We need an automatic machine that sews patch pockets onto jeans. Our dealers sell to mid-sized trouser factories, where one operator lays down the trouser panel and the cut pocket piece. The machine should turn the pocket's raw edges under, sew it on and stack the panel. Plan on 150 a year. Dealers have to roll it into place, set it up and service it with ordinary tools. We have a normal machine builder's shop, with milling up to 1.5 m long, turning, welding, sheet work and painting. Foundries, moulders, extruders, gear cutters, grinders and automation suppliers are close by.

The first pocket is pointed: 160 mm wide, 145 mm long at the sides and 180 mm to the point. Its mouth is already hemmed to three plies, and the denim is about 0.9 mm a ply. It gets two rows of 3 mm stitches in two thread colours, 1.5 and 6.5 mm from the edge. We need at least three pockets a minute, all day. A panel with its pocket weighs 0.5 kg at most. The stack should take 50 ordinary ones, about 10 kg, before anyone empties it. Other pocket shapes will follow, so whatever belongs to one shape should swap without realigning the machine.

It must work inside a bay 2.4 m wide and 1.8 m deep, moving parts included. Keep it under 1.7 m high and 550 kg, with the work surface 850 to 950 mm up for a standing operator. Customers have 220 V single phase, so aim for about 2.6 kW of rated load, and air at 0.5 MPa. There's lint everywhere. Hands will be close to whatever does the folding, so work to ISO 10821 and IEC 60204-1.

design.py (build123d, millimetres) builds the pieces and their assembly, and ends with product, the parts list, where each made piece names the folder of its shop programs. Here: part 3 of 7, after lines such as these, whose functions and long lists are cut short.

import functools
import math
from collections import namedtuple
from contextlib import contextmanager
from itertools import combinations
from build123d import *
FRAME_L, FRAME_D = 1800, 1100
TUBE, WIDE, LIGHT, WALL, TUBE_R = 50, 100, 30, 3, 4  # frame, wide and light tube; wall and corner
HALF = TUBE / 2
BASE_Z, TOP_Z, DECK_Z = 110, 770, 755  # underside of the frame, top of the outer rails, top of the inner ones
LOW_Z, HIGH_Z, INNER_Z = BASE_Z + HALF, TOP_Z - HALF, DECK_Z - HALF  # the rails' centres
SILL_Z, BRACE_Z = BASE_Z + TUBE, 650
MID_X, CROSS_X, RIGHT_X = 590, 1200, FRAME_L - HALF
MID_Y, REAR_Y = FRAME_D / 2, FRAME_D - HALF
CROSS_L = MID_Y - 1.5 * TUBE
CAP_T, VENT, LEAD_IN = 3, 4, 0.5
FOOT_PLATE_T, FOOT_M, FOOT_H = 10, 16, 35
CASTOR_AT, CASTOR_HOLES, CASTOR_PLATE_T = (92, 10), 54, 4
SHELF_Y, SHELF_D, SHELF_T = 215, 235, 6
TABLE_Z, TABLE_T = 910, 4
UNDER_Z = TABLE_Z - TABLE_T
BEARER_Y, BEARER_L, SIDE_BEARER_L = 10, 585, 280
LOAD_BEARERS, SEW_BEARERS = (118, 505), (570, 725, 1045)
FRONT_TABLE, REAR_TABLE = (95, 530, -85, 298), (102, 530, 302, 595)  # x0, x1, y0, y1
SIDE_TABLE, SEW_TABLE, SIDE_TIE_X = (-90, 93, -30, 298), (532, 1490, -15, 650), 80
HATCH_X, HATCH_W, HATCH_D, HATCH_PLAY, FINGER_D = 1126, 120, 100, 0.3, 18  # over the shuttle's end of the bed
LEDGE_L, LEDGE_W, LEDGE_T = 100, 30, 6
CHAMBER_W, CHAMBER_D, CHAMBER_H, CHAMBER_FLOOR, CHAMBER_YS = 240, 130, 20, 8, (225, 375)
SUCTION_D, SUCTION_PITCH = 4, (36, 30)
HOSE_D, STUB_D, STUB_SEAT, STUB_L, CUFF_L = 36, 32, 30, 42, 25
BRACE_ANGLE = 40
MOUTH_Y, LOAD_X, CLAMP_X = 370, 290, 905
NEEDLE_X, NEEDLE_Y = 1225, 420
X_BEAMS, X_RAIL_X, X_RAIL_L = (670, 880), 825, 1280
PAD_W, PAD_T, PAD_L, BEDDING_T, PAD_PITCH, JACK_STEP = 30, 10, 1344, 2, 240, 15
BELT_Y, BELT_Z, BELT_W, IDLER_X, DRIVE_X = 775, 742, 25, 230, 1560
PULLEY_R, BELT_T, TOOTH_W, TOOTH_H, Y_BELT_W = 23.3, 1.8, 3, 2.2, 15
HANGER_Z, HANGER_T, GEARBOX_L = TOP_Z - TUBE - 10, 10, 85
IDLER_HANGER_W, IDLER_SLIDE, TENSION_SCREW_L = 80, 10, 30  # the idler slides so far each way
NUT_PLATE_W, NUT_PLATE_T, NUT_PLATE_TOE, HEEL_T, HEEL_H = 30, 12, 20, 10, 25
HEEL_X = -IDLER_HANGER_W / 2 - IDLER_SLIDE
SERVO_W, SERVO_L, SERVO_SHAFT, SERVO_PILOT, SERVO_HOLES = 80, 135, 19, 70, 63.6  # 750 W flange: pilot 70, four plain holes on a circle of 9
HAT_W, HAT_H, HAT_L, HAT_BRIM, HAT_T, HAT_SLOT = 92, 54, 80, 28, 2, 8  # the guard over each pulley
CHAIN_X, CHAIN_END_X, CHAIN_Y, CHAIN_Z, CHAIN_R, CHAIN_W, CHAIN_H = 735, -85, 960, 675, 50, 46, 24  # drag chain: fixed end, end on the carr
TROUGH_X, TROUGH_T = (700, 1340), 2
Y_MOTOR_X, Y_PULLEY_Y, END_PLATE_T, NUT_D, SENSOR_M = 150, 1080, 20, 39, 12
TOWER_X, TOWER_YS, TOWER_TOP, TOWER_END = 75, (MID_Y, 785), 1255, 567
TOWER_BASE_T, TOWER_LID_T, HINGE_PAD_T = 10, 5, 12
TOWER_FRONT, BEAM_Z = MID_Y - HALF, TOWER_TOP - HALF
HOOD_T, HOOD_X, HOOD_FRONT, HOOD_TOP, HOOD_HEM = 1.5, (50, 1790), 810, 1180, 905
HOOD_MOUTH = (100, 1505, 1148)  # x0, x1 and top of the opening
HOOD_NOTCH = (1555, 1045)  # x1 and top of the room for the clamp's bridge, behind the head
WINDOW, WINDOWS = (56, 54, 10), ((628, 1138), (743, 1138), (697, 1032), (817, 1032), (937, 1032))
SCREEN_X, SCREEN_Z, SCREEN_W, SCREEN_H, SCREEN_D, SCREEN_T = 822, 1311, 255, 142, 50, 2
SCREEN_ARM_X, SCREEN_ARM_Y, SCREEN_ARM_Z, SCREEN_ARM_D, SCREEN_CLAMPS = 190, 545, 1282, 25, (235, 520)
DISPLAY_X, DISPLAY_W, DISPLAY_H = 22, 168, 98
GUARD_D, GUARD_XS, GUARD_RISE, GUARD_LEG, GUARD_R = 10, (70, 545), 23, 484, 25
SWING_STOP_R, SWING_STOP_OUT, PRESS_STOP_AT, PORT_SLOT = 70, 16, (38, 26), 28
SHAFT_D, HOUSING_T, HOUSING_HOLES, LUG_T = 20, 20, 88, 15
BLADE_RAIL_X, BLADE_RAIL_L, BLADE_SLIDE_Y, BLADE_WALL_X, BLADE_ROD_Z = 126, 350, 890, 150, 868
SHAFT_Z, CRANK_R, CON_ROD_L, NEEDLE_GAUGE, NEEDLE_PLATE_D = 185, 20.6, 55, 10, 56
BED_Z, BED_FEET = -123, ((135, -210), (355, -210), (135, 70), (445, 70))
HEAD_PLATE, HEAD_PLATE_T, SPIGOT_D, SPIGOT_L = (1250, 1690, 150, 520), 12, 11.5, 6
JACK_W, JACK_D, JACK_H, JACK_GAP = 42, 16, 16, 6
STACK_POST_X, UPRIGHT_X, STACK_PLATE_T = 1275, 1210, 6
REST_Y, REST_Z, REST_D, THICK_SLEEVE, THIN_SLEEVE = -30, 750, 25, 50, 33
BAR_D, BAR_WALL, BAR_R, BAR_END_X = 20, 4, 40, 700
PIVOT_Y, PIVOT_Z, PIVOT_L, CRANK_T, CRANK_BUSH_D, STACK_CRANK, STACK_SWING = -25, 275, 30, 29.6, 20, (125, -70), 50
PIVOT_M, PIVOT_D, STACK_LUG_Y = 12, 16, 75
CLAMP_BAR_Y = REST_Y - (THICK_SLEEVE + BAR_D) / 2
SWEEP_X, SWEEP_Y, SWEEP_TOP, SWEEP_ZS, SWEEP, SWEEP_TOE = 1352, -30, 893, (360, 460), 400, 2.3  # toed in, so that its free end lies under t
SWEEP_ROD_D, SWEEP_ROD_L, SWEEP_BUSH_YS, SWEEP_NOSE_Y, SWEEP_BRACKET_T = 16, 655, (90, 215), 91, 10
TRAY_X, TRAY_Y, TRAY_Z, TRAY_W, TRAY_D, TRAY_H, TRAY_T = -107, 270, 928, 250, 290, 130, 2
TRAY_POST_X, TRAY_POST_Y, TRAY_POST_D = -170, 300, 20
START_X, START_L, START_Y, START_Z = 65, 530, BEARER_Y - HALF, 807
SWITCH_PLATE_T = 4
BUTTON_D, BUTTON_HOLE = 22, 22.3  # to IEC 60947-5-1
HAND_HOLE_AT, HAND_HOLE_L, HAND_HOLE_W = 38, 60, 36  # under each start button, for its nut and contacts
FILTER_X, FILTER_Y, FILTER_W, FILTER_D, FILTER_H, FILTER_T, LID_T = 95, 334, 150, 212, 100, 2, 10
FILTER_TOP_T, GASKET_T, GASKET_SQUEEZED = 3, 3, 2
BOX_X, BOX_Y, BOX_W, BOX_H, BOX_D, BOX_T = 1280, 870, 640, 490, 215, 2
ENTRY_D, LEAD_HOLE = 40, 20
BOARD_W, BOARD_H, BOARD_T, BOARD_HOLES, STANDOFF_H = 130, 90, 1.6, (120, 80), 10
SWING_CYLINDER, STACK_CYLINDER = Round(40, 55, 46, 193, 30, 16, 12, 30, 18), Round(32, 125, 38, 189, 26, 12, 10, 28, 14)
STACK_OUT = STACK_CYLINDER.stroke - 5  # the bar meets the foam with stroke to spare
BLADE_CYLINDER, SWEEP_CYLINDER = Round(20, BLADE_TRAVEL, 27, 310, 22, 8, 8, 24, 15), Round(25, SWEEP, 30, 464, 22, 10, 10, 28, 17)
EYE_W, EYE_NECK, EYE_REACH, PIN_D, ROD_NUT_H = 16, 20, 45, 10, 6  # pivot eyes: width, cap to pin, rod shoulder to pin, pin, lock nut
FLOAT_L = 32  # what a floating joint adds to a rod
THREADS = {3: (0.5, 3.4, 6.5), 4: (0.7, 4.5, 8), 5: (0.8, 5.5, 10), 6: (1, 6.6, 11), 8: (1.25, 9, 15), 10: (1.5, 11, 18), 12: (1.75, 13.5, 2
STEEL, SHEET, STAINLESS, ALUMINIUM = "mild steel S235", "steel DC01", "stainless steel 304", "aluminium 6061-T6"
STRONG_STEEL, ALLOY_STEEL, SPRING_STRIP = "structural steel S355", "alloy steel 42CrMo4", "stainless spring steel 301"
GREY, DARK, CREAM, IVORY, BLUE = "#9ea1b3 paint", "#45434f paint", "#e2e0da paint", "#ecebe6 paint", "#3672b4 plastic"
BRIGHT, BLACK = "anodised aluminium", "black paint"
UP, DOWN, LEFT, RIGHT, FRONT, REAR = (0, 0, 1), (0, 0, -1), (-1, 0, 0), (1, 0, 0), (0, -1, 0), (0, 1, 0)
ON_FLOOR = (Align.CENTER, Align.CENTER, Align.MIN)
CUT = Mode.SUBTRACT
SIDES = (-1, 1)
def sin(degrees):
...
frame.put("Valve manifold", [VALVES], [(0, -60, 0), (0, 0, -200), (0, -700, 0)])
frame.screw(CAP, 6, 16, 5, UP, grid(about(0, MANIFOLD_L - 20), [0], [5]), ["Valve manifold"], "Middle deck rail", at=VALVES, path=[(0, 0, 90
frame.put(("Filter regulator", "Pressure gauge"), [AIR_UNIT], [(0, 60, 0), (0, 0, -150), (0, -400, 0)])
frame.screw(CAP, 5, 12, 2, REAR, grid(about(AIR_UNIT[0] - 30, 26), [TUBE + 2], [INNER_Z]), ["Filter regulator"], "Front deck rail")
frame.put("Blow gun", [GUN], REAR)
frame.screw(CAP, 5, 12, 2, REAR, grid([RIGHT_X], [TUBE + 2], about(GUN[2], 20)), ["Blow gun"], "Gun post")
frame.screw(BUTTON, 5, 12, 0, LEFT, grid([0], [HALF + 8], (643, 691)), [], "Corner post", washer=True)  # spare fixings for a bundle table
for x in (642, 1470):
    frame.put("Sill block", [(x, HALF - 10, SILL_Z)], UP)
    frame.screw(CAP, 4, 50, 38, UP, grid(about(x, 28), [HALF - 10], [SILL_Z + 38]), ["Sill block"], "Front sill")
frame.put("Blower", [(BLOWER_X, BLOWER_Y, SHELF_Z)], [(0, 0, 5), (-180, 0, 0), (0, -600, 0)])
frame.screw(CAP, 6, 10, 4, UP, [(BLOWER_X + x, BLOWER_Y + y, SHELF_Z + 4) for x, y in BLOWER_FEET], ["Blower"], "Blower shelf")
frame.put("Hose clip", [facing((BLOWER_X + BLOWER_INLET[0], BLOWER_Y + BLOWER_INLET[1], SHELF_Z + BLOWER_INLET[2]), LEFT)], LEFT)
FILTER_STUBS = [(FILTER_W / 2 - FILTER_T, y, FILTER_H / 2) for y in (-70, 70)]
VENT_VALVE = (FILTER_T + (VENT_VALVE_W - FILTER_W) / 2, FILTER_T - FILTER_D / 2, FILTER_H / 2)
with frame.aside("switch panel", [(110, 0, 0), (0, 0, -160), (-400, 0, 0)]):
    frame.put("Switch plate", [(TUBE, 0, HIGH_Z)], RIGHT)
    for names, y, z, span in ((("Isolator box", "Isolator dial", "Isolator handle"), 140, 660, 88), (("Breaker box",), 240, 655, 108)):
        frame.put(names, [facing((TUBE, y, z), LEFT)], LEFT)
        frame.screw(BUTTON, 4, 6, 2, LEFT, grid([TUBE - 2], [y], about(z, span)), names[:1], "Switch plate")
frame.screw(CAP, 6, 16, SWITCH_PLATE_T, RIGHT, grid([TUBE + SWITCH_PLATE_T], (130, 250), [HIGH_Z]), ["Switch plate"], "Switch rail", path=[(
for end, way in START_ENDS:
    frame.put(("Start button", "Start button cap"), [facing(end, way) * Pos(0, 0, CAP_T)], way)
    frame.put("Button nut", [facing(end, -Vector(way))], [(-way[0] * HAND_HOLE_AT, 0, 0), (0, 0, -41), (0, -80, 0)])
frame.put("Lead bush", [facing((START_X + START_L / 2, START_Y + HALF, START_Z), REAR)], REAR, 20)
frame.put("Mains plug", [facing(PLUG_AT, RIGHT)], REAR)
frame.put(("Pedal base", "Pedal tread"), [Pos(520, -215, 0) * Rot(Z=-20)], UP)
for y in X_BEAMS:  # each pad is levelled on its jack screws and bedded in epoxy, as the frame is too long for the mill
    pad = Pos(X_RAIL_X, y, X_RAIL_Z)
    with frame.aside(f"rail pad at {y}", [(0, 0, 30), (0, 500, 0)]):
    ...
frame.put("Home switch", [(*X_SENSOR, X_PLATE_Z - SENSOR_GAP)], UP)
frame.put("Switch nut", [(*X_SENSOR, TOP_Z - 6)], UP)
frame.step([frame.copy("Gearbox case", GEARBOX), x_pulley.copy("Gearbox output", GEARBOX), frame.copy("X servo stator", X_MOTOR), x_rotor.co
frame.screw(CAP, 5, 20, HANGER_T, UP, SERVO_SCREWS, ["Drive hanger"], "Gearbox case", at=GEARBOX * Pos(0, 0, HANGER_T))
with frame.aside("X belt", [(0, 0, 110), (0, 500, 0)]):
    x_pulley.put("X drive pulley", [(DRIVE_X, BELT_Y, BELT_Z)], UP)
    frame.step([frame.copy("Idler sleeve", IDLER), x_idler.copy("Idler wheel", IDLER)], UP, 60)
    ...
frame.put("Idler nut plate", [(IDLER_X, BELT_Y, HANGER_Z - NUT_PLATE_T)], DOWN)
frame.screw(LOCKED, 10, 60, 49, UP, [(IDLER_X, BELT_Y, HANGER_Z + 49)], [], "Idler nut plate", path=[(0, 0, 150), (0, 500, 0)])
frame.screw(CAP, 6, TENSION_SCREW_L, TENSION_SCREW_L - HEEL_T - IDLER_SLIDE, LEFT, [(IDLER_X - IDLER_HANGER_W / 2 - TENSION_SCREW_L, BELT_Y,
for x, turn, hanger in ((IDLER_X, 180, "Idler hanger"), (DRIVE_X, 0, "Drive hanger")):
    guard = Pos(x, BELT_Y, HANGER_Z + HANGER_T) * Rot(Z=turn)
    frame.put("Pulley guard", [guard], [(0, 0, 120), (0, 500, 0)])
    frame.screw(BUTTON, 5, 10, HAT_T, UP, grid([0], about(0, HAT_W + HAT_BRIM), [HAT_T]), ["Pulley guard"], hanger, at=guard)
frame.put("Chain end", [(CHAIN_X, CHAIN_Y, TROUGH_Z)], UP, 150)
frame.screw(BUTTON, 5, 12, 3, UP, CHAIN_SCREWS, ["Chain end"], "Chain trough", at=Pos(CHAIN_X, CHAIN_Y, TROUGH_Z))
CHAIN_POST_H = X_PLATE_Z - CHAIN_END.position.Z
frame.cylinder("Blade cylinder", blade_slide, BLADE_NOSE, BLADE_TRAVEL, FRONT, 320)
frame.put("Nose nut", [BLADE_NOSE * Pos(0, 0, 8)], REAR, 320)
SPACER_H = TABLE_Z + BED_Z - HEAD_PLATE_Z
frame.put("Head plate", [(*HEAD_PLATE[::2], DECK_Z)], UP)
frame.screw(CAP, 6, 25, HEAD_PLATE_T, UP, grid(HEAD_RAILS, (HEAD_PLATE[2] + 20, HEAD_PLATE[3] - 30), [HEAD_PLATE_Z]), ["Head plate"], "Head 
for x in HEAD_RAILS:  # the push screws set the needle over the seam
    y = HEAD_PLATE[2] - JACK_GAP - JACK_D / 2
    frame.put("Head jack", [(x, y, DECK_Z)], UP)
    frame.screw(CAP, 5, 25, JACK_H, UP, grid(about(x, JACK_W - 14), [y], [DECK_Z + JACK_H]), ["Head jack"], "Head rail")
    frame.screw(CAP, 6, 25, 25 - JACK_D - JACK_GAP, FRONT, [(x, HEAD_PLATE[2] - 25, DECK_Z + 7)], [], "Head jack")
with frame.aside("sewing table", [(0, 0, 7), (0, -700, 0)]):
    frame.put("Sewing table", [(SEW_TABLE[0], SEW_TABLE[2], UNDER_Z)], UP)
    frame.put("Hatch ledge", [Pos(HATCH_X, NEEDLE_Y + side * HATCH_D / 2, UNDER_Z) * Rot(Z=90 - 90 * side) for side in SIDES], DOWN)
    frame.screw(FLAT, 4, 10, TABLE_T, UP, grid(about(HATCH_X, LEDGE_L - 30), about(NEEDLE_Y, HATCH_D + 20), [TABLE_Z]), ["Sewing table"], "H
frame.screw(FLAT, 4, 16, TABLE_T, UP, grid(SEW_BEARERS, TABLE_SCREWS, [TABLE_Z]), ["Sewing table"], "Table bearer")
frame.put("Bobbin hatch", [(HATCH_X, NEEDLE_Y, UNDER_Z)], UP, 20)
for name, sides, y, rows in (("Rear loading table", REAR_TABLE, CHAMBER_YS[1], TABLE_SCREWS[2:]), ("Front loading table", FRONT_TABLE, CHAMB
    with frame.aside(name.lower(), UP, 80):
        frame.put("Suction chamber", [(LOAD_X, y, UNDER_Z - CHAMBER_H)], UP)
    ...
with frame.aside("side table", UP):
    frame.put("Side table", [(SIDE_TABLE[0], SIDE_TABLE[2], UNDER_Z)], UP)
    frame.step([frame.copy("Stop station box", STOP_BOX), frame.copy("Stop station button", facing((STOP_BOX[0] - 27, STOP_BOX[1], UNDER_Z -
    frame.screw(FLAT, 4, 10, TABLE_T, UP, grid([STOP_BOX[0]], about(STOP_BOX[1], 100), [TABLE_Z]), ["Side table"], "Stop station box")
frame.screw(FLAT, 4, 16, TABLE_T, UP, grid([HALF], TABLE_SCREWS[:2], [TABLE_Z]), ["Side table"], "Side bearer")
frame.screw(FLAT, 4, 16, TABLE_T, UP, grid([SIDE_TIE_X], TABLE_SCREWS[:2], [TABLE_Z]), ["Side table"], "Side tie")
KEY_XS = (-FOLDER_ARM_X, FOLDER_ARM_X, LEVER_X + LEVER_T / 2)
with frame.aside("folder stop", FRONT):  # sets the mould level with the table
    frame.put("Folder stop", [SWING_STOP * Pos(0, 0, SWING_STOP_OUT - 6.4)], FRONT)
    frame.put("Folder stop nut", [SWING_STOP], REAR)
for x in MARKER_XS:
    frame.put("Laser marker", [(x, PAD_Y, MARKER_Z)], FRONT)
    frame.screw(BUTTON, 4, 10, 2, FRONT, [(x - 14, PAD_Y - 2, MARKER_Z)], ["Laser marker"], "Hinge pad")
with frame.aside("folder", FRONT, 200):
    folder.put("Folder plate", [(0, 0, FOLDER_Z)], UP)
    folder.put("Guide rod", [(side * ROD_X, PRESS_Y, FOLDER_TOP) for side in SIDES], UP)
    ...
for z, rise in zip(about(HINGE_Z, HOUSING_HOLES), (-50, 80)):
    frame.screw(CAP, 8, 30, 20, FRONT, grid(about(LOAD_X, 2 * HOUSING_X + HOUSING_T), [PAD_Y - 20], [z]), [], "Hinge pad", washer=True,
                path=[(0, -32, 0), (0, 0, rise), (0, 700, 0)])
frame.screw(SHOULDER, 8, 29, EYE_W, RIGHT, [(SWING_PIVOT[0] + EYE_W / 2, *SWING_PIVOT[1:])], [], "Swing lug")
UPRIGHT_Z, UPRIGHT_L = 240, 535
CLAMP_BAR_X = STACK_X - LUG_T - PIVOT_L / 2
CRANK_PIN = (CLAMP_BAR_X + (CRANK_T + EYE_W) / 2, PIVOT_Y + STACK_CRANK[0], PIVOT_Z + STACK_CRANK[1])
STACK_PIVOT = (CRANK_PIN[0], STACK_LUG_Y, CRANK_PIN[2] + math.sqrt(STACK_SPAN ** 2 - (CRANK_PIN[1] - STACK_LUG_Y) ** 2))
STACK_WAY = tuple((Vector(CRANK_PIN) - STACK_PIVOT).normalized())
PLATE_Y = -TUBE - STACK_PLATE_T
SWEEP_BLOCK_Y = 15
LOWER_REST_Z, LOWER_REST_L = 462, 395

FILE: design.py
REST_LINE = [(TUBE, 0, 0), (110 - STACK_X, 0, 0), (-STACK_X, 0, -55)]
CLAMP_BAR_LINE = [(0, 0, -35), (0, 0, REST_Z - PIVOT_Z), (BAR_END_X + 25 - CLAMP_BAR_X, 0, REST_Z - PIVOT_Z)]
SWEEP_LINE = [(0, 0, -14), (0, 0, SWEEP_TOP - SWEEP_ZS[0]), (BAR_END_X - SWEEP_X, 0, SWEEP_TOP - SWEEP_ZS[0])]
REST_END = tuple((Vector(REST_LINE[2]) - REST_LINE[1]).normalized())

with frame.aside("stacker upright", FRONT, 150):
    frame.put("Stacker upright", upright([(UPRIGHT_X, -HALF)], UPRIGHT_Z), UP)
    frame.put("Tube cap", [(UPRIGHT_X, -HALF, UPRIGHT_Z + UPRIGHT_L)], UP)
    frame.put("Pivot pad", [(STACK_X, PIVOT_Y, PIVOT_Z)], LEFT)
    frame.put("Stacker lug", [(STACK_PIVOT[0] + EYE_W / 2, *STACK_PIVOT[1:])], REAR)
    frame.put("Lower rest bar", [facing((STACK_X + TUBE, -HALF, LOWER_REST_Z), LEFT)], LEFT)
    frame.put("Rest bar", [(STACK_X, REST_Y, REST_Z)], LEFT)
    frame.rivet_nuts("Stacker upright")
    frame.put("Tube plug", along_x(STACK_X + TUBE, [-HALF], [LOWER_REST_Z]) + along_x(STACK_X + TUBE, [REST_Y], [REST_Z]), RIGHT)
    frame.put("Thick sleeve", [facing((STACK_X - 8, REST_Y, REST_Z), LEFT)], LEFT, along="Rest bar-1")
    frame.put("Thin sleeve", [facing((BAR_END_X - 10, REST_Y, REST_Z), LEFT)], LEFT, along="Rest bar-1")
for end, way in (((STACK_X - LOWER_REST_L, -HALF, LOWER_REST_Z), LEFT), (Vector(STACK_X, REST_Y, REST_Z) + REST_LINE[2], REST_END)):
    frame.put("Tube plug", [facing(end, way)], way)
frame.put("Stacker lower plate", [(UPRIGHT_X, -TUBE, 422)], FRONT)
frame.screw(CAP, 6, 20, STACK_PLATE_T, FRONT, grid([UPRIGHT_X], [PLATE_Y], (315, 540)), [], "Stacker upright")
frame.screw(CAP, 6, 20, STACK_PLATE_T, FRONT, grid([STACK_POST_X - 5], [PLATE_Y], (305, 420, 535)), ["Stacker lower plate"], "Stacker post")
frame.put("Stacker upper plate", [(UPRIGHT_X + 10, -TUBE, 686)], FRONT)
frame.screw(CAP, 6, 20, STACK_PLATE_T, FRONT, grid([UPRIGHT_X + 10], [PLATE_Y], (650, 715)), [], "Stacker upright")
frame.screw(CAP, 6, 20, STACK_PLATE_T, FRONT, grid((STACK_POST_X - 13, STACK_POST_X + 12), [PLATE_Y], [738]), ["Stacker upper plate"], "Stacker post")
with clamp_bar.aside("stacker clamp", FRONT, 150):
    clamp_bar.put("Stacker crank", [(CLAMP_BAR_X, PIVOT_Y, PIVOT_Z)], UP)
    for side in SIDES:
        clamp_bar.put("Crank bush", [facing((CLAMP_BAR_X + side * CRANK_T / 2, PIVOT_Y, PIVOT_Z), (-side, 0, 0))], (side, 0, 0))
    clamp_bar.put("Clamp bar", [(CLAMP_BAR_X, CLAMP_BAR_Y, PIVOT_Z)], UP, 80)
    for end, way in zip(CLAMP_BAR_LINE[::2], (DOWN, LEFT)):
        clamp_bar.put("Bar plug", [Pos(CLAMP_BAR_X, CLAMP_BAR_Y, PIVOT_Z) * facing(end, way)], way)
    clamp_bar.screw(SET, 8, 10, 0, FRONT, grid([CLAMP_BAR_X], [CLAMP_BAR_Y - BAR_D / 2 - 10], about(PIVOT_Z, 24)), [], "Stacker crank")
frame.screw(SHOULDER, PIVOT_M, 48, PIVOT_L, LEFT, [(CLAMP_BAR_X - PIVOT_L / 2, PIVOT_Y, PIVOT_Z)], [], "Pivot pad")
STACK_NOSE = facing(STACK_PIVOT, STACK_WAY) * Pos(0, 0, EYE_NECK + STACK_CYLINDER.length)
STACK_PORTS = [(STACK_NOSE * Pos(STACK_CYLINDER.cap / 2, 0, z)).position for z in (8 - STACK_CYLINDER.length, -8)]
with frame.aside("stacker cylinder", [(0, 60, 0), (-450, 0, 0), (0, -400, 0)]):
    stack_barrel.cylinder("Stacker cylinder", stack_rod, STACK_NOSE, STACK_OUT, UP)
    stack_rod.put("Stacker rod eye", [facing(CRANK_PIN, STACK_WAY)], STACK_WAY)
frame.screw(SHOULDER, 8, 29, EYE_W, LEFT, [(STACK_PIVOT[0] - EYE_W / 2, *STACK_PIVOT[1:])], [], "Stacker lug")
clamp_bar.screw(SHOULDER, 8, 29, EYE_W, RIGHT, [(CRANK_PIN[0] + EYE_W / 2, *CRANK_PIN[1:])], [], "Stacker crank")

for y in SWEEP_BUSH_YS:
    for z in SWEEP_ZS:
        place = facing((SWEEP_PLATE_X + 8, y, z), RIGHT) * Rot(Z=90)
        frame.put("Bush housing", [place], RIGHT)
        frame.screw(CAP, 5, 16, 8, DOWN, grid(about(0, 36), about(0, 34), [-8]), ["Sweep plate"], "Bush housing", at=place, path=[(0, 0, -60)])
SWEEP_NOSE = facing((SWEEP_X, SWEEP_NOSE_Y, SWEEP_Z), FRONT)
SWEEP_BAR, SWEEP_TIE_Y = Pos(SWEEP_X, SWEEP_Y, SWEEP_ZS[0]) * Rot(Z=-SWEEP_TOE), SWEEP_BLOCK_Y + 10 + SWEEP_ROD_L
frame.cylinder("Sweep cylinder", sweep_bar, SWEEP_NOSE, 0, [(0, 210, 0), (150, 0, 0), (0, -900, 0)])
frame.put("Nose nut", [SWEEP_NOSE * Pos(0, 0, SWEEP_BRACKET_T)], FRONT)
sweep_bar.put("Sweep rod joint", [facing((SWEEP_X, SWEEP_BLOCK_Y + 10 + FLOAT_L, SWEEP_Z), FRONT)], FRONT)
with sweep_bar.aside("stacker sweep", FRONT, 760):
    sweep_bar.put("Sweep yoke", [(SWEEP_X, SWEEP_BLOCK_Y, SWEEP_Z)], UP)
    sweep_bar.put("Sweep rod", along_y([SWEEP_X], SWEEP_BLOCK_Y + 10, SWEEP_ZS), REAR)
    sweep_bar.put("Sweep block", [(SWEEP_X, SWEEP_Y, z) for z in SWEEP_ZS], FRONT)
    sweep_bar.screw(CAP, 8, 40, 28, FRONT, grid([SWEEP_X], [SWEEP_BLOCK_Y - 18], SWEEP_ZS), ["Sweep yoke", "Sweep block"], "Sweep rod", sunk=50)
    sweep_bar.put("Sweep bar", [SWEEP_BAR], UP, 140)
    for end, way in zip(SWEEP_LINE[::2], (DOWN, LEFT)):
        sweep_bar.put("Bar plug", [SWEEP_BAR * facing(end, way)], (Rot(Z=-SWEEP_TOE) * Pos(way)).position)
    sweep_bar.screw(SET, 6, 8, 0, RIGHT, grid([SWEEP_X + BAR_D / 2 + 8], [SWEEP_Y], SWEEP_ZS), [], "Sweep block")
sweep_bar.put("Sweep tie", [(SWEEP_X, SWEEP_TIE_Y, SWEEP_Z)], REAR, 30)
sweep_bar.screw(CAP, 8, 20, 8, REAR, grid([SWEEP_X], [SWEEP_TIE_Y + 8], SWEEP_ZS), ["Sweep tie"], "Sweep rod")

# ---------------------------------------------------------------- Covers, screen, guard and tray

LID_Z = TOWER_TOP + TOWER_LID_T
with frame.aside("rear panel", REAR):
    frame.put("Rear panel", [(HOOD_X[0], FRAME_D, HOOD_TOP)], REAR)
    frame.rivet_nuts("Rear panel")
for x, post in ((HOOD_X[0] + LIGHT / 2, "Hood left post"), (HOOD_POST_X, "Hood right post")):
    frame.screw(BUTTON, 5, 12, HOOD_T, REAR, [(x, FRAME_D + HOOD_T, HOOD_TOP - 30)], ["Rear panel"], post)
frame.screw(BUTTON, 5, 12, HOOD_T, REAR, grid([330], [FRAME_D + HOOD_T], [HIGH_Z]), ["Rear panel"], "Left rear rail")
frame.screw(BUTTON, 5, 12, HOOD_T, REAR, grid((900, 1600), [FRAME_D + HOOD_T], [HIGH_Z]), ["Rear panel"], "Right rear rail")
with frame.aside("hood", UP, 300):
    frame.put("Hood left half", [(HOOD_X[0], HOOD_FRONT, HOOD_TOP)], UP)
    frame.put("Hood right half", [(sum(HOOD_X) / 2, HOOD_FRONT, HOOD_TOP)], RIGHT)
frame.screw(BUTTON, 5, 12, HOOD_T, FRONT, grid([HOOD_POST_X], [HOOD_FRONT], (930, 1135)), ["Hood right half"], "Hood front post")
frame.screw(BUTTON, 5, 12, HOOD_T, REAR, grid([TOWER_X], [HOOD_FRONT + HOOD_T], [1125]), ["Hood left half"], "Tower rear post")
frame.screw(BUTTON, 4, 10, HOOD_T, UP, grid((170, 670, 1170, 1670), [FRAME_D - LIGHT / 2], [HOOD_TOP]), ["Hood left half", "Hood right half"], "Rear panel")
frame.put("Hood end panel", [(HOOD_X[1], HOOD_FRONT, HOOD_TOP)], RIGHT)
for y, post in ((FRONT_POST_Y, "Hood front post"), (HOOD_POST_Y, "Hood right post")):
    frame.screw(BUTTON, 5, 12, HOOD_T, RIGHT, grid([HOOD_X[1] + HOOD_T], [y], (950, 1115)), ["Hood end panel"], post)
frame.put("Tower side panel", [(HOOD_X[0], TOWER_FRONT, TOWER_Z)], LEFT)
for y, zs, post in ((MID_Y, (850, 1105, 1147), "Tower front post"), (TOWER_YS[1] + 15, (850, 1090, 1150), "Tower rear post"), (HOOD_POST_Y - 5, (850, 950), "Hood left post")):
    frame.screw(BUTTON, 5, 12, 2, LEFT, grid([HOOD_X[0] - 2], [y], zs), ["Tower side panel"], post)
frame.put("Tower lid", [(HOOD_X[0], TOWER_FRONT, TOWER_TOP)], UP)
for y, beam in zip(TOWER_YS, ("Tower front beam", "Tower rear beam")):
    frame.screw(FLAT, 5, 16, TOWER_LID_T, UP, grid((125, 300, 470), [y + 10], [LID_Z]), ["Tower lid"], beam)

screen = Link("frame", facing((SCREEN_X, SCREEN_ARM_Y - SCREEN_D / 2, SCREEN_Z), FRONT))
STOP_AT, RESET_AT = (-90, 14), (-102, -33)
frame.put("Screen clamp", [(x, SCREEN_ARM_Y, SCREEN_ARM_Z) for x in SCREEN_CLAMPS], UP)
with frame.aside("screen", RIGHT, 600):
    screen.put("Screen case", [(0, 0, 0)], UP)
    frame.put("Screen arm", [facing((SCREEN_X - SCREEN_W / 2, SCREEN_ARM_Y, SCREEN_ARM_Z), LEFT)], LEFT)
    screen.put(("Touch screen", "Touch screen glass"), [(DISPLAY_X, 0, -SCREEN_T)], DOWN)
    screen.screw(BUTTON, 3, 8, SCREEN_T, UP, grid(about(DISPLAY_X, DISPLAY_W - 20), about(0, DISPLAY_H + 16), [0]), ["Screen case"], "Touch screen")
    for name, spot in (("Emergency stop", STOP_AT), ("Reset button", RESET_AT)):
        screen.put(name, [(*spot, 0)], UP)
        screen.put("Button nut", [facing((*spot, -SCREEN_T), DOWN)], DOWN)
    with screen.aside("screen back", DOWN):
        screen.put("Screen back", [(0, 0, -SCREEN_D)], DOWN)
        screen.rivet_nuts("Screen back")
    for side in SIDES:
        screen.screw(BUTTON, 4, 12, SCREEN_T, (0, side, 0), grid(about(0, 180), [side * SCREEN_H / 2], [12 - SCREEN_D]), ["Screen case"], "Screen back")
frame.screw(CAP, 5, 60, 44 + TOWER_LID_T, UP, grid(SCREEN_CLAMPS, [SCREEN_ARM_Y + 20], [LID_Z + 44]), ["Screen clamp", "Tower lid"], "Tower front beam")
frame.screw(SET, 6, 10, 0, UP, grid(SCREEN_CLAMPS, [SCREEN_ARM_Y], [SCREEN_ARM_Z + SCREEN_ARM_D / 2 + 10]), [], "Screen clamp")
frame.put("Arm bush", [facing((SCREEN_ARM_X, SCREEN_ARM_Y, SCREEN_ARM_Z), LEFT)], LEFT)

for x, carrier in zip(GUARD_XS, ("Tower front post", "Tower front beam")):
    frame.put("Guard block", [(x, TOWER_FRONT, BEAM_Z)], FRONT)
    frame.screw(CAP, 4, 35, 25, FRONT, grid([x], [TOWER_FRONT - 25], about(BEAM_Z, 28)), ["Guard block"], carrier)
frame.put("Guard rod", [(GUARD_XS[0], TOWER_FRONT - 1, BEAM_Z)], FRONT)
for side, x in zip(SIDES, GUARD_XS):
    frame.screw(SET, 5, 6, 0, (side, 0, 0), [(x + side * (GUARD_D / 2 + 6), TOWER_FRONT - 12.5, BEAM_Z)], [], "Guard block")

frame.put("Cable tie", grid([TOWER_X + 10], [TOWER_FRONT], (1020, 1085)), FRONT)

TRAY_ARM_Z, TRAY_POST_L = 790, 170
frame.put("Tray foot", [(0, TRAY_POST_Y, HIGH_Z)], LEFT)
frame.screw(CAP, 6, 55, 40, LEFT, grid([-40], about(TRAY_POST_Y, 24), [HIGH_Z]), ["Tray foot"], "Switch rail")
frame.put("Tray arm", [(0, TRAY_POST_Y, TRAY_ARM_Z)], UP)
frame.screw(CAP, 8, 45, 30, UP, grid((-30, -10), [TRAY_POST_Y], [TRAY_ARM_Z + 30]), ["Tray arm"], "Tray foot")
frame.put("Tray clamp", [(TRAY_POST_X, TRAY_POST_Y, TRAY_ARM_Z)], UP)
frame.screw(CAP, 5, 40, 30, DOWN, grid(about(TRAY_POST_X, 30), [TRAY_POST_Y], [TRAY_ARM_Z]), ["Tray arm"], "Tray clamp")
with frame.aside("tray", UP, 200):
    frame.put("Blank tray", [(TRAY_X, TRAY_Y, TRAY_Z)], UP)
    frame.put("Tray flange", [(TRAY_X, TRAY_Y, TRAY_Z - 6)], DOWN)
    frame.put("Tray post", [facing((TRAY_POST_X, TRAY_POST_Y, TRAY_Z - 6), DOWN)], DOWN)
frame.screw(SET, 8, 10, 0, FRONT, [(TRAY_POST_X, TRAY_POST_Y - TRAY_POST_D / 2 - 10, TRAY_ARM_Z + 62)], [], "Tray clamp")


# ---------------------------------------------------------------- Made pieces: frame


@made("Post", STEEL, GREY)
def make_post():
    with BuildPart() as part:
        box_tube(TOP_Z - CAP_T - BASE_Z)
    return part.part


@made("Corner post", STEEL, GREY)
def make_corner_post():
    """The post with the fixings for a bundle table."""
    with BuildPart() as part:
        box_tube(TOP_Z - CAP_T - BASE_Z)
    return part.part


@made("Gun post", STEEL, GREY)
def make_gun_post():
    """The post that the blow gun hangs on."""
    with BuildPart() as part:
        box_tube(TOP_Z - CAP_T - BASE_Z)
    return part.part


@made("Duct post", STEEL, GREY)
def make_duct_post():
    """The wide post that carries the upright duct."""
    with BuildPart() as part:
        box_tube(TOP_Z - BASE_Z, WIDE)
    return part.part


@made("Wide post", STEEL, GREY)
def make_wide_post():
    with BuildPart() as part:
        box_tube(TOP_Z - BASE_Z, WIDE)
    return part.part


@made("Inner post", STEEL, GREY)
def make_inner_post():
    with BuildPart() as part:
        box_tube(DECK_Z - TUBE - SILL_Z)
    return part.part


@made("Cross rail", STEEL, GREY)
def make_cross_rail():
    with BuildPart() as part:
        box_tube(CROSS_L)
    return part.part


@made("Switch rail", STEEL, GREY)
def make_switch_rail():
    """The cross rail that carries the switch plate and the tray."""
    with BuildPart() as part:
        box_tube(CROSS_L)
    return part.part


@made("Head rail", STEEL, GREY)
def make_head_rail():
    """The cross rails under the head plate."""
    with BuildPart() as part:
        box_tube(CROSS_L)
    return part.part


@made("Box rail", STEEL, GREY)
def make_box_rail():
    """The cross rails under the control box."""
    with BuildPart() as part:
        box_tube(CROSS_L)
    return part.part


@made("Left front rail", STEEL, GREY)
def make_left_front_rail():
    with BuildPart() as part:
        box_tube(MID_X - HALF - TUBE)
    return part.part


@made("Left rear rail", STEEL, GREY)
def make_left_rear_rail():
    with BuildPart() as part:
        box_tube(MID_X - HALF - WIDE)
    return part.part


@made("Front sill", STEEL, GREY)
def make_front_sill():
    with BuildPart() as part:
        box_tube(RIGHT_X - MID_X - TUBE)
    return part.part


@made("Front deck rail", STEEL, GREY)
def make_front_deck_rail():
    with BuildPart() as part:
        box_tube(RIGHT_X - MID_X - TUBE)
    return part.part


@made("Right rear rail", STEEL, GREY)
def make_right_rear_rail():
    with BuildPart() as part:
        box_tube(RIGHT_X - MID_X - TUBE)
    return part.part


@made("Middle sill", STEEL, GREY)
def make_middle_sill():
    with BuildPart() as part:
        box_tube(FRAME_L - TUBE - WIDE)
    return part.part


@made("Middle deck rail", STEEL, GREY)
def make_middle_deck_rail():
    with BuildPart() as part:
        box_tube(FRAME_L - TUBE - WIDE)
    return part.part


@made("Feed beam", STEEL, GREY)
def make_feed_beam():
    with BuildPart() as part:
        box_tube(FRAME_L - 2 * TUBE)
    return part.part


@made("End rail", STEEL, GREY)
def make_end_rail():
    with BuildPart() as part:
        box_tube(FRAME_D - 2 * TUBE)
    return part.part


@made("Tube cap", STEEL, GREY)
def make_tube_cap():
    with BuildPart() as part:
        extrude(outline(oblong(about(0, TUBE), about(0, TUBE), TUBE_R)), CAP_T)
    return part.part


@made("Gun post cap", STEEL, GREY)
def make_gun_post_cap():
    with BuildPart() as part:
        extrude(outline(oblong(about(0, TUBE), about(0, TUBE), TUBE_R)), CAP_T)
        bore(grid([0], about(0, 24), [0]), UP, THREADS[5][1], CAP_T)
    return part.part


@made("Foot plate", STEEL, GREY, threads=[thread(FOOT_M, 2, (0, 0, -FOOT_PLATE_T / 2), (0, 0, FOOT_PLATE_T / 2))])
def make_foot_plate():
    with BuildPart() as part:
        extrude(outline(oblong((-HALF, CASTOR_AT[0] + 40), (-HALF, CASTOR_AT[1] + 35), TUBE_R)), FOOT_PLATE_T / 2, both=True)
    return part.part


@made("Blower shelf", STEEL, GREY)
def make_blower_shelf():
    with BuildPart() as part:
        extrude(outline(oblong((TUBE_R, MID_X + HALF - TUBE_R), (0, SHELF_D), 3)), SHELF_T)
    return part.part


@made("Rail pad", STEEL, "zinc steel")
def make_rail_pad():
    """Ground flat bar, kept clear of the welding and the paint."""
    with BuildPart() as part:
        block(about(0, PAD_L), about(0, PAD_W), (-PAD_T, 0))
    return part.part


HANGER_SPAN = about(0, X_BEAMS[1] - X_BEAMS[0] + 30)


@made("Idler hanger", STEEL, GREY)
def make_idler_hanger():
    """The idler slides in its slot as the belt is tensioned."""
    with BuildPart() as part:
        extrude(outline(oblong(about(0, IDLER_HANGER_W), HANGER_SPAN, 5)), HANGER_T)
        extrude(slot((-IDLER_SLIDE, 0), (IDLER_SLIDE, 0), THREADS[10][1]), HANGER_T, mode=CUT)
    return part.part


@made("Drive hanger", STEEL, GREY)
def make_drive_hanger():
    with BuildPart() as part:
        extrude(outline(oblong(about(0, 110), HANGER_SPAN, 5)), HANGER_T)
        bore([(0, 0, 0)], UP, SERVO_PILOT + 0.3, HANGER_T)
    return part.part


@made("Pulley guard", SHEET, GREY)
def make_pulley_guard():
    """Shut at both ends; the belt leaves by two slots too narrow for a finger."""
    mid, side, end = HAT_T / 2, HAT_W / 2, HAT_L / 2
    with BuildPart() as part:
        extrude(folded(mirrored([(side + HAT_BRIM, mid), (side - mid, mid), (side - mid, HAT_H - mid)]), HAT_T, Plane.YZ), end - 2 * HAT_T, both=True)
        extrude(folded(mirrored([(end - mid, HAT_T), (end - mid, HAT_H - mid)]), HAT_T, Plane.XZ), side - 2 * HAT_T, both=True)
        for y in about(0, 2 * PULLEY_R + BELT_T):
            extrude(slot((y, 0), (y, BELT_Z + BELT_W / 2 - HANGER_Z - HANGER_T), HAT_SLOT, Plane.YZ.offset(-end)), HAT_T, mode=CUT)
    return part.part


@made("Chain trough", SHEET, GREY)
def make_chain_trough():
    mid, lip = TROUGH_T / 2, CHAIN_Y - X_BEAMS[1] - HALF + CHAIN_W / 2 + 7
    with BuildPart() as part:
        extrude(folded([(mid, TOP_Z - 10 - TROUGH_Z), (mid, -mid), (lip, -mid), (lip, CHAIN_H)], TROUGH_T, Plane.YZ), TROUGH_X[1] - TROUGH_X[0])
    return part.part


@made("Chain post", ALUMINIUM, BRIGHT)
def make_chain_post():
    with BuildPart() as part:
        block(about(0, 30), about(0, CHAIN_W), (-CHAIN_POST_H, 0))
    return part.part


NUT_PLATE_STEP = outline(oblong((HEEL_X, NUT_PLATE_TOE + 10), about(0, NUT_PLATE_W + 20), 8), Plane.XY.offset(NUT_PLATE_T))


@made("Idler nut plate", STEEL, "zinc steel")
def make_idler_nut_plate():
    """The screw in its heel bears on the hanger's edge, and draws the belt tight."""
    with BuildPart() as part:
        block((HEEL_X - HEEL_T, NUT_PLATE_TOE), about(0, NUT_PLATE_W), (0, HEEL_H))
        extrude(NUT_PLATE_STEP, HEEL_H, mode=CUT)
    return part.part


@made("Sensor tab", STEEL, GREY, threads=[thread(SENSOR_M, 1, (0, 0, 6), (0, 0, 0))])
def make_sensor_tab():
    with BuildPart() as part:
        extrude(outline(mirrored([(14, -14), (14, 14, 5)])), 6)
    return part.part


@made("Short table post", STEEL, GREY)
def make_short_table_post():
    with BuildPart() as part:
        box_tube(UNDER_Z - LIGHT - TOP_Z, LIGHT, LIGHT)
    return part.part


@made("Table post", STEEL, GREY)
def make_table_post():
    with BuildPart() as part:
        box_tube(UNDER_Z - LIGHT - DECK_Z, LIGHT, LIGHT)
    return part.part


@made("Table bearer", STEEL, GREY)
def make_table_bearer():
    with BuildPart() as part:
        box_tube(BEARER_L, LIGHT, LIGHT)
    return part.part


@made("Side bearer", STEEL, GREY)
def make_side_bearer():
    with BuildPart() as part:
        box_tube(SIDE_BEARER_L, LIGHT, LIGHT)
    return part.part


@made("Side tie", STEEL, GREY)
def make_side_tie():
    """Holds the side table's inner edge down."""
    with BuildPart() as part:
        box_tube(LOAD_BEARERS[0] - HALF - LIGHT, LIGHT, LIGHT)
    return part.part


BRACE_L = (SEW_BEARERS[1] - SEW_BEARERS[0] - LIGHT) / cos(BRACE_ANGLE)


@made("Table brace", STEEL, GREY)
def make_table_brace():
    """Both ends are cut to stand upright against the posts."""
    with BuildPart() as part:
        box_tube(BRACE_L + 2 * LIGHT, LIGHT, LIGHT, -LIGHT)
        for z, keep in ((0, Keep.TOP), (BRACE_L, Keep.BOTTOM)):
            split(bisect_by=Plane((0, 0, z), z_dir=(0, sin(BRACE_ANGLE), cos(BRACE_ANGLE))), keep=keep)
    return part.part


HAND_HOLES = [outline(oblong(about(0, HAND_HOLE_W), about(z, HAND_HOLE_L), 8), Plane.XZ.offset(HALF)) for z in (HAND_HOLE_AT, START_L - HAND_HOLE_AT)]

@made("Start bar", STEEL, GREY)
def make_start_bar():
    with BuildPart() as part:
        box_tube(START_L)
        bore([(HALF, 0, START_L / 2)], LEFT, LEAD_HOLE, WALL)  # the buttons' lead
        for hand_hole in HAND_HOLES:
            extrude(hand_hole, -WALL, mode=CUT)
    return part.part


@made("Button cap", STEEL, GREY)
def make_button_cap():
    with BuildPart() as part:
        extrude(outline(oblong(about(0, TUBE), about(0, TUBE), TUBE_R)), CAP_T)
        Hole(BUTTON_HOLE / 2)
    return part.part


# ---------------------------------------------------------------- Made pieces: tower and covers


@made("Tower base", STEEL, GREY)
def make_tower_base():
    """Caps both wide posts, and carries the tower and the blade's rail."""
    depth = FRAME_D - TOWER_FRONT
    with BuildPart() as part:
        extrude(outline([(0, 0, 4), (WIDE, 0, 4), (WIDE, 43, 2), (136, 43, 2), (136, 5, 2), (180, 5, 4), (180, 75, 4), (150, 75, 5), (150, depth, 4), (0, depth, 4)]), TOWER_BASE_T)
    return part.part


@made("Tower front post", STEEL, GREY)
def make_tower_front_post():
    with BuildPart() as part:
        box_tube(TOWER_TOP - TOWER_Z)
    return part.part


@made("Tower rear post", STEEL, GREY)
def make_tower_rear_post():
    with BuildPart() as part:
        box_tube(TOWER_TOP - TOWER_Z)
    return part.part


@made("Tower front beam", STEEL, GREY)
def make_tower_front_beam():
    with BuildPart() as part:
        box_tube(TOWER_END - TOWER_X - HALF)
    return part.part


@made("Tower rear beam", STEEL, GREY)
def make_tower_rear_beam():
    with BuildPart() as part:
        box_tube(TOWER_END - TOWER_X - HALF)
    return part.part


@made("Tower tie", STEEL, GREY)
def make_tower_tie():
    with BuildPart() as part:
        box_tube(TOWER_YS[1] - TOWER_YS[0] - TUBE)
    return part.part


STOP_ON_PAD = (KEY_XS[2], -SWING_STOP_R)


@made("Hinge pad", STEEL, GREY, threads=[thread(10, 1.5, (STOP_ON_PAD[0], -HINGE_PAD_T, STOP_ON_PAD[1]), (STOP_ON_PAD[0], 0, STOP_ON_PAD[1]))])
def make_hinge_pad():
    """Carries the folder's bearings; the drop at its left end carries the stop."""
    with BuildPart() as part:
        extrude(outline([(-178, -84, 4), (-125, -84, 4), (-125, -56, 8), (150, -56, 4), (150, 56, 4), (-178, 56, 4)], Plane.XZ), HINGE_PAD_T)
    return part.part


@made("Swing lug", STEEL, GREY)
def make_swing_lug():
    """Its root spans the beam's flat, and leads the cylinder's force into the side walls."""
    top = round(BEAM_Z - HALF - SWING_PIVOT[2], 2)
    front, rear = about(round(TOWER_YS[1] - SWING_PIVOT[1], 1), TUBE - 2 * TUBE_R)
    with BuildPart() as part:
        extrude(outline([(14, -16, 10), (rear, top), (front, top), (-14, -16, 10)], Plane.YZ), LUG_T)
    return part.part


@made("Nose bracket", STEEL, GREY, threads=[thread(BLADE_CYLINDER.nose, 1.5, (0, 0, 0), (0, 8, 0))])
def make_nose_bracket():
    with BuildPart() as part:
        extrude(outline(mirrored([(19, TOWER_Z - BLADE_ROD_Z), (19, 19, 10)]), Plane.XZ), -8)
    return part.part


@made("Hood front post", STEEL, GREY)
def make_hood_front_post():
    with BuildPart() as part:
        box_tube(HOOD_TOP - 30 - TOP_Z, LIGHT, LIGHT)
    return part.part


@made("Hood right post", STEEL, GREY)
def make_hood_right_post():
    with BuildPart() as part:
        box_tube(HOOD_TOP - 6 - TOP_Z, LIGHT, LIGHT)
    return part.part


@made("Hood left post", STEEL, GREY)
def make_hood_left_post():
    with BuildPart() as part:
        box_tube(HOOD_TOP - 6 - TOWER_Z, LIGHT, LIGHT)
    return part.part


HOOD_L, HOOD_D, HOOD_H, HOOD_SLOPE = HOOD_X[1] - HOOD_X[0], FRAME_D - HOOD_FRONT, HOOD_TOP - HOOD_HEM, (70, 18)


def hood_section(length):
    mid = HOOD_T / 2
    extrude(folded([(mid, -HOOD_H), (mid, -HOOD_SLOPE[1]), (HOOD_SLOPE[0], -mid), (HOOD_D + HOOD_T, -mid)], HOOD_T, Plane.YZ, 4), length)


@made("Hood left half", SHEET, GREY)
def make_hood_left_half():
    """The feed's column runs in the opening."""
    left, top = HOOD_MOUTH[0] - HOOD_X[0], HOOD_MOUTH[2] - HOOD_TOP
    with BuildPart() as part:
        hood_section(HOOD_L / 2)  # two halves, welded and ground flush
        extrude(outline([(0, -80), (left, -80, 5), (left, top, 10), (HOOD_L / 2, top), (HOOD_L / 2, -HOOD_H), (0, -HOOD_H)], Plane.XZ), -HOOD_T, mode=CUT)
    return part.part


@made("Hood right half", SHEET, GREY)
def make_hood_right_half():
    right, top = HOOD_MOUTH[1] - sum(HOOD_X) / 2, HOOD_MOUTH[2] - HOOD_TOP
    end, step = HOOD_NOTCH[0] - sum(HOOD_X) / 2, HOOD_NOTCH[1] - HOOD_TOP
    with BuildPart() as part:
        hood_section(HOOD_L / 2)
        extrude(outline([(0, top), (right, top, 25), (right, step, 5), (end, step, 10), (end, -HOOD_H), (0, -HOOD_H)], Plane.XZ), -HOOD_T, mode=CUT)
    return part.part


@made("Rear panel", SHEET, DARK)
def make_rear_panel():
    with BuildPart() as part:
        extrude(folded([(HOOD_T / 2, TOP_Z - TUBE - HOOD_TOP), (HOOD_T / 2, -1.5 * HOOD_T), (-LIGHT, -1.5 * HOOD_T)], HOOD_T, Plane.YZ), HOOD_L)
    return part.part


@made("Hood end panel", SHEET, GREY)
def make_hood_end_panel():
    with BuildPart() as part:
        extrude(outline([(0, -HOOD_H, 3), (HOOD_D, -HOOD_H, 3), (HOOD_D, 0, 3), (HOOD_SLOPE[0], 0), (0, -HOOD_SLOPE[1], 3)], Plane.YZ), HOOD_T)
    return part.part


@made("Tower side panel", SHEET, GREY)
def make_tower_side_panel():
    depth, step, low, high = FRAME_D - TOWER_FRONT, HOOD_FRONT - TOWER_FRONT + 2, HOOD_TOP - 15 - TOWER_Z, BEAM_Z - 15 - TOWER_Z
    with BuildPart() as part:
        extrude(outline([(0, 0, 2), (depth, 0, 2), (depth, low, 2), (step, low, 2), (step, high, 2), (0, high, 2)], Plane.YZ), -2)
        for y, z in WINDOWS:
            extrude(outline(oblong(about(y - TOWER_FRONT, WINDOW[0]), about(z - TOWER_Z, WINDOW[1]), WINDOW[2]), Plane.YZ), -2, mode=CUT)
    return part.part


@made("Tower lid", STEEL, GREY)
def make_tower_lid():
    with BuildPart() as part:
        extrude(outline(oblong((0, TOWER_END + CAP_T - HOOD_X[0]), (0, HOOD_FRONT - TOWER_FRONT), TUBE_R)), TOWER_LID_T)
    return part.part


@made("Screen clamp", ALUMINIUM, BRIGHT)
def make_screen_clamp():
    with BuildPart() as part:
        block(about(0, 28), (-20, 30), about(0, 2 * (SCREEN_ARM_Z - LID_Z)))
        seat([(14, 0, 0)], LEFT, SCREEN_ARM_D + 0.2, 28)
    return part.part


@made("Screen arm", STEEL, IVORY)
def make_screen_arm():
    with BuildPart() as part:
        pipe(SCREEN_ARM_D, 2, SCREEN_X - SCREEN_W / 2 - SCREEN_ARM_X)
    return part.part


@made("Screen case", SHEET, IVORY)
def make_screen_case():
    with BuildPart() as part:
        pan(SCREEN_W, SCREEN_H, SCREEN_D, SCREEN_T, Plane(facing((0, 0, 0), DOWN)))
        extrude(outline(oblong(about(DISPLAY_X, DISPLAY_W), about(0, DISPLAY_H), 2)), -SCREEN_T, mode=CUT)
        bore([(*STOP_AT, 0), (*RESET_AT, 0)], DOWN, BUTTON_HOLE, SCREEN_T)
        bore([(-SCREEN_W / 2, SCREEN_ARM_Z - SCREEN_Z, -SCREEN_D / 2)], RIGHT, 18, SCREEN_T)
    return part.part


@made("Screen back", SHEET, IVORY)
def make_screen_back():
    side, mid = SCREEN_H / 2 - 1.5 * SCREEN_T, SCREEN_T / 2
    with BuildPart() as part:
        extrude(folded([(-side, 22), (-side, mid), (side, mid), (side, 22)], SCREEN_T, Plane.YZ), SCREEN_W / 2 - SCREEN_T - 0.5, both=True)
    return part.part


@made("Guard block", ALUMINIUM, BRIGHT)
def make_guard_block():
    with BuildPart() as part:
        block(about(0, GUARD_D + 12), (-25, 0), about(0, 40))
        seat([(0, -25, 0)], REAR, GUARD_D + 0.2, 25)
    return part.part


GUARD_SPAN, GUARD_TIP = GUARD_XS[1] - GUARD_XS[0], (-45 - GUARD_LEG * cos(GUARD_RISE), GUARD_LEG * sin(GUARD_RISE))
GUARD_LINE = [(0, 0, 0), (0, -45, 0), (0, *GUARD_TIP), (GUARD_SPAN, *GUARD_TIP), (GUARD_SPAN, -45, 0), (GUARD_SPAN, 0, 0)]


@made("Guard rod", ALLOY_STEEL, "chrome")
def make_guard_rod():
    with BuildPart() as part:
        bent(GUARD_LINE, GUARD_R, GUARD_D)
    return part.part


@made("Tray foot", STEEL, GREY)
def make_tray_foot():
    with BuildPart() as part:
        block((-40, 0), about(0, 40), (-20, TRAY_ARM_Z - HIGH_Z))
    return part.part


@made("Tray arm", STEEL, GREY)
def make_tray_arm():
    with BuildPart() as part:
        block((TRAY_POST_X - 25, 0), about(0, 30), (0, 30))
        bore([(TRAY_POST_X, 0, 30)], DOWN, TRAY_POST_D + 1, 30)
    return part.part


@made("Tray clamp", ALUMINIUM, BRIGHT)
def make_tray_clamp():
    with BuildPart() as part:
        block(about(0, 45), about(0, 40), (30, 90))
        seat([(0, 0, 90)], DOWN, TRAY_POST_D + 0.5, 60)
    return part.part


@made("Tray post", STEEL, GREY)
def make_tray_post():
    with BuildPart() as part:
        boss([(0, 0, 0)], UP, TRAY_POST_D, TRAY_POST_L)
    return part.part


@made("Tray flange", STEEL, GREY)
def make_tray_flange():
    with BuildPart() as part:
        extrude(outline(oblong(about(0, TRAY_W - 60), about(0, TRAY_D - 60), 10)), 6)
    return part.part


@made("Blank tray", SHEET, GREY)
def make_blank_tray():
    """Holds the stack of pocket blanks: a back, two sloping sides and a lip turned down in front."""
    t, half_w, half_d = TRAY_T, TRAY_W / 2, TRAY_D / 2
    with BuildPart() as part:
        pan(TRAY_W, TRAY_D, TRAY_H, t)
        block(about(0, TRAY_W), (-half_d, 2 * t - half_d), (0, TRAY_H), CUT)
        extrude(outline([(-half_d, 25), (half_d - 55, TRAY_H), (-half_d, TRAY_H)], Plane.YZ), half_w, both=True, mode=CUT)
        extrude(folded([(3 * t - half_d, t / 2), (t / 2 - half_d, t / 2), (t / 2 - half_d, -13)], t, Plane.YZ), half_w - 2 * t, both=True)
    return part.part


# ---------------------------------------------------------------- Made pieces: tables, suction and controls


def loading_table(sides, middle):
    """A table top from the middle of its suction chamber."""
    extrude(outline(oblong([x - LOAD_X for x in sides[:2]], [y - middle for y in sides[2:]], 3)), TABLE_T)
    with GridLocations(*SUCTION_PITCH, 5, 3):
        Hole(SUCTION_D / 2)


@made("Front loading table", STAINLESS, "stainless steel")
def make_front_loading_table():
    with BuildPart() as part:
        loading_table(FRONT_TABLE, CHAMBER_YS[0])
    return part.part


@made("Rear loading table", STAINLESS, "stainless steel")
def make_rear_loading_table():
    with BuildPart() as part:
        loading_table(REAR_TABLE, CHAMBER_YS[1])
    return part.part


@made("Side table", STAINLESS, "stainless steel")
def make_side_table():
    x0, x1, y0, y1 = SIDE_TABLE
    with BuildPart() as part:
        extrude(outline(oblong((0, x1 - x0), (0, y1 - y0), 3)), TABLE_T)
    return part.part


@made("Sewing table", STAINLESS, "stainless steel")
def make_sewing_table():
    x0, x1, y0, y1 = SEW_TABLE
    with BuildPart() as part:
        extrude(outline(oblong((0, x1 - x0), (0, y1 - y0), 3)), TABLE_T)
        bore([(NEEDLE_X - x0, NEEDLE_Y - y0, 0)], UP, NEEDLE_PLATE_D + 0.6, TABLE_T)
        extrude(outline(oblong(about(HATCH_X - x0, HATCH_W), about(NEEDLE_Y - y0, HATCH_D), 8)), TABLE_T, mode=CUT)
    return part.part


@made("Bobbin hatch", STAINLESS, "stainless steel")
def make_bobbin_hatch():
    """Lies flush in the table, and is lifted out by a finger."""
    with BuildPart() as part:
        extrude(outline(oblong(about(0, HATCH_W - 2 * HATCH_PLAY), about(0, HATCH_D - 2 * HATCH_PLAY), 8)), TABLE_T)
        Hole(FINGER_D / 2)
    return part.part


@made("Hatch ledge", STAINLESS, "stainless steel")
def make_hatch_ledge():
    with BuildPart() as part:
        block(about(0, LEDGE_L), about(0, LEDGE_W), (-LEDGE_T, 0))
    return part.part


@made("Table edge bar", ALUMINIUM, BRIGHT)
def make_table_edge_bar():
    with BuildPart() as part:
        Box(10, 20, 90, align=ON_FLOOR)
    return part.part


@made("Suction chamber", ALUMINIUM, BRIGHT)
def make_suction_chamber():
    with BuildPart() as part:
        Box(CHAMBER_W, CHAMBER_D, CHAMBER_H, align=ON_FLOOR)
        extrude(outline(oblong(about(0, CHAMBER_W - 24), about(0, CHAMBER_D - 24), 10), Plane.XY.offset(CHAMBER_FLOOR)), CHAMBER_H, mode=CUT)
        bore([(0, 0, 0)], UP, STUB_SEAT, CHAMBER_FLOOR)
    return part.part


STUB_PROFILE = [(STUB_D - 7, 0), (STUB_SEAT - 1.1, 0), (STUB_SEAT - 0.1, 0.5), (STUB_SEAT - 0.1, CHAMBER_FLOOR), (40, CHAMBER_FLOOR), (40, CHAMBER_FLOOR + 4),
                (STUB_D, CHAMBER_FLOOR + 4), (STUB_D, STUB_L - 1), (STUB_D - 2, STUB_L), (STUB_D - 7, STUB_L)]


@made("Hose stub", ALUMINIUM, "aluminium")
def make_hose_stub():
    with BuildPart() as part:
        turned(STUB_PROFILE)
    return part.part


@made("Box stub", STEEL, GREY)
def make_box_stub():
    with BuildPart() as part:
        pipe(STUB_D, 2, STUB_L)
    return part.part


@made("Filter box", SHEET, GREY)
def make_filter_box():
    """Floor and sides; its ends and top are welded on all round, so that it draws no false air."""
    side, mid = (FILTER_W - FILTER_T) / 2, FILTER_T / 2
    with BuildPart() as part:
        extrude(folded(mirrored([(side, FILTER_H), (side, mid)]), FILTER_T, Plane.XZ), FILTER_D / 2 - FILTER_T, both=True)
        bore(FILTER_STUBS + [(-FILTER_W / 2, *FILTER_STUBS[0][1:])], RIGHT, STUB_D + 0.3, FILTER_T)
    return part.part


FILTER_END = outline(mirrored([(FILTER_W / 2, 0, 2 * FILTER_T), (FILTER_W / 2, FILTER_H)]))


@made("Filter box end", SHEET, GREY)
def make_filter_box_end():
    with BuildPart() as part:
        extrude(FILTER_END, FILTER_T)
    return part.part


@made("Filter box front", SHEET, GREY)
def make_filter_box_front():
    """Carries the suction valve, whose pilot fitting comes through it."""
    with BuildPart() as part:
        extrude(FILTER_END, FILTER_T)
        bore([(VENT_VALVE[0], VENT_VALVE[2], 0)], UP, 11, FILTER_T)
    return part.part


def filter_opening(grown=0):
    return outline(oblong(about(0, FILTER_W - 54 + 2 * grown), about(0, FILTER_D - 76 + 2 * grown), 10 + grown))


@made("Filter box top", STEEL, GREY)
def make_filter_box_top():
    with BuildPart() as part:
        extrude(outline(oblong(about(0, FILTER_W), about(0, FILTER_D), 2)) - filter_opening(), FILTER_TOP_T)
    return part.part


@made("Lid gasket", "foam", "black rubber")
def make_lid_gasket():
    """Closed-cell; the latches squeeze it by a third."""
    with BuildPart() as part:
        extrude(filter_opening(10) - filter_opening(2), GASKET_T)
    return part.part


@made("Filter lid", "acrylic", "clear")
def make_filter_lid():
    with BuildPart() as part:
        extrude(outline(oblong(about(0, FILTER_W), about(0, FILTER_D - 38), 6)), LID_T)
        bore([(0, 0, 0)], UP, STUB_SEAT, LID_T)
    return part.part


@made("Control box", SHEET, GREY)
def make_control_box():
    with BuildPart() as part:
        pan(BOX_W, BOX_H, BOX_D, BOX_T)
        bore([FAN.position], RIGHT, 76, BOX_T)
        bore(BOX_ENTRIES, UP, ENTRY_D + 0.2, BOX_T)
        bore(STANDOFFS, DOWN, THREADS[3][1], BOX_T)
        for y in range(40, 180, 20):
            extrude(slot((y, 45), (y, 125), 6, Plane.YZ.offset(BOX_W / 2)), -BOX_T, mode=CUT)
    return part.part


@made("Control box door", SHEET, GREY)
def make_control_box_door():
    """Its flanges lap the box at the top and both sides."""
    side, top, mid = (BOX_W + BOX_T) / 2, (BOX_H + BOX_T) / 2, GASKET_SQUEEZED + BOX_T / 2
    with BuildPart() as part:
        extrude(folded(mirrored([(side, -22), (side, mid)]), BOX_T, Plane.XZ.offset(BOX_T - BOX_H / 2)), BOX_H - BOX_T - 0.5)
        extrude(folded([(0, mid), (top, mid), (top, -22)], BOX_T, Plane.YZ), BOX_W / 2 - BOX_T, both=True)
    return part.part


@made("Valve board", "FR4", "green plastic")
def make_valve_board():
    with BuildPart() as part:
        Box(BOARD_W, BOARD_H, BOARD_T, align=ON_FLOOR)
        with GridLocations(*BOARD_HOLES, 2, 2):
            Hole(1.6)
    return part.part


@made("Switch plate", STEEL, GREY)
def make_switch_plate():
    with BuildPart() as part:
        extrude(outline(oblong((90, 290), (-158, 18), 4), Plane.YZ), SWITCH_PLATE_T)
    return part.part


@made("Sill block", ALUMINIUM, BRIGHT)
def make_sill_block():
    """Takes a leg of the bundle rack."""
    with BuildPart() as part:
        Box(40, 25, 38, align=ON_FLOOR)
        seat([(0, -12.5, 20)], REAR, 16, 25)
    return part.part


@made("Head plate", ALUMINIUM, BRIGHT)
def make_head_plate():
    x0, x1, y0, y1 = HEAD_PLATE
    with BuildPart() as part:
        extrude(outline(oblong((0, x1 - x0), (0, y1 - y0), 5)), HEAD_PLATE_T)
        seat([(NEEDLE_X + x - x0, NEEDLE_Y + y - y0, HEAD_PLATE_T) for x, y in BED_FEET], DOWN, SPIGOT_D + 0.1, HEAD_PLATE_T)
    return part.part


@made("Head jack", ALUMINIUM, BRIGHT)
def make_head_jack():
    with BuildPart() as part:
        Box(JACK_W, JACK_D, JACK_H, align=ON_FLOOR)
    return part.part


SPACER_PROFILE = [(SPIGOT_D - 2 * LEAD_IN, 0), (SPIGOT_D, LEAD_IN), (SPIGOT_D, SPIGOT_L), (25, SPIGOT_L), (25, SPIGOT_L + SPACER_H - 0.3), (24.4, SPIGOT_L + SPACER_H)]


@made("Head spacer", ALUMINIUM, "aluminium")
def make_head_spacer():
    """Its spigot holds it in the head plate while the head is lowered."""
    with BuildPart() as part:
        turned([(THREADS[8][1], 0), *SPACER_PROFILE, (THREADS[8][1], SPIGOT_L + SPACER_H)])
    return part.part
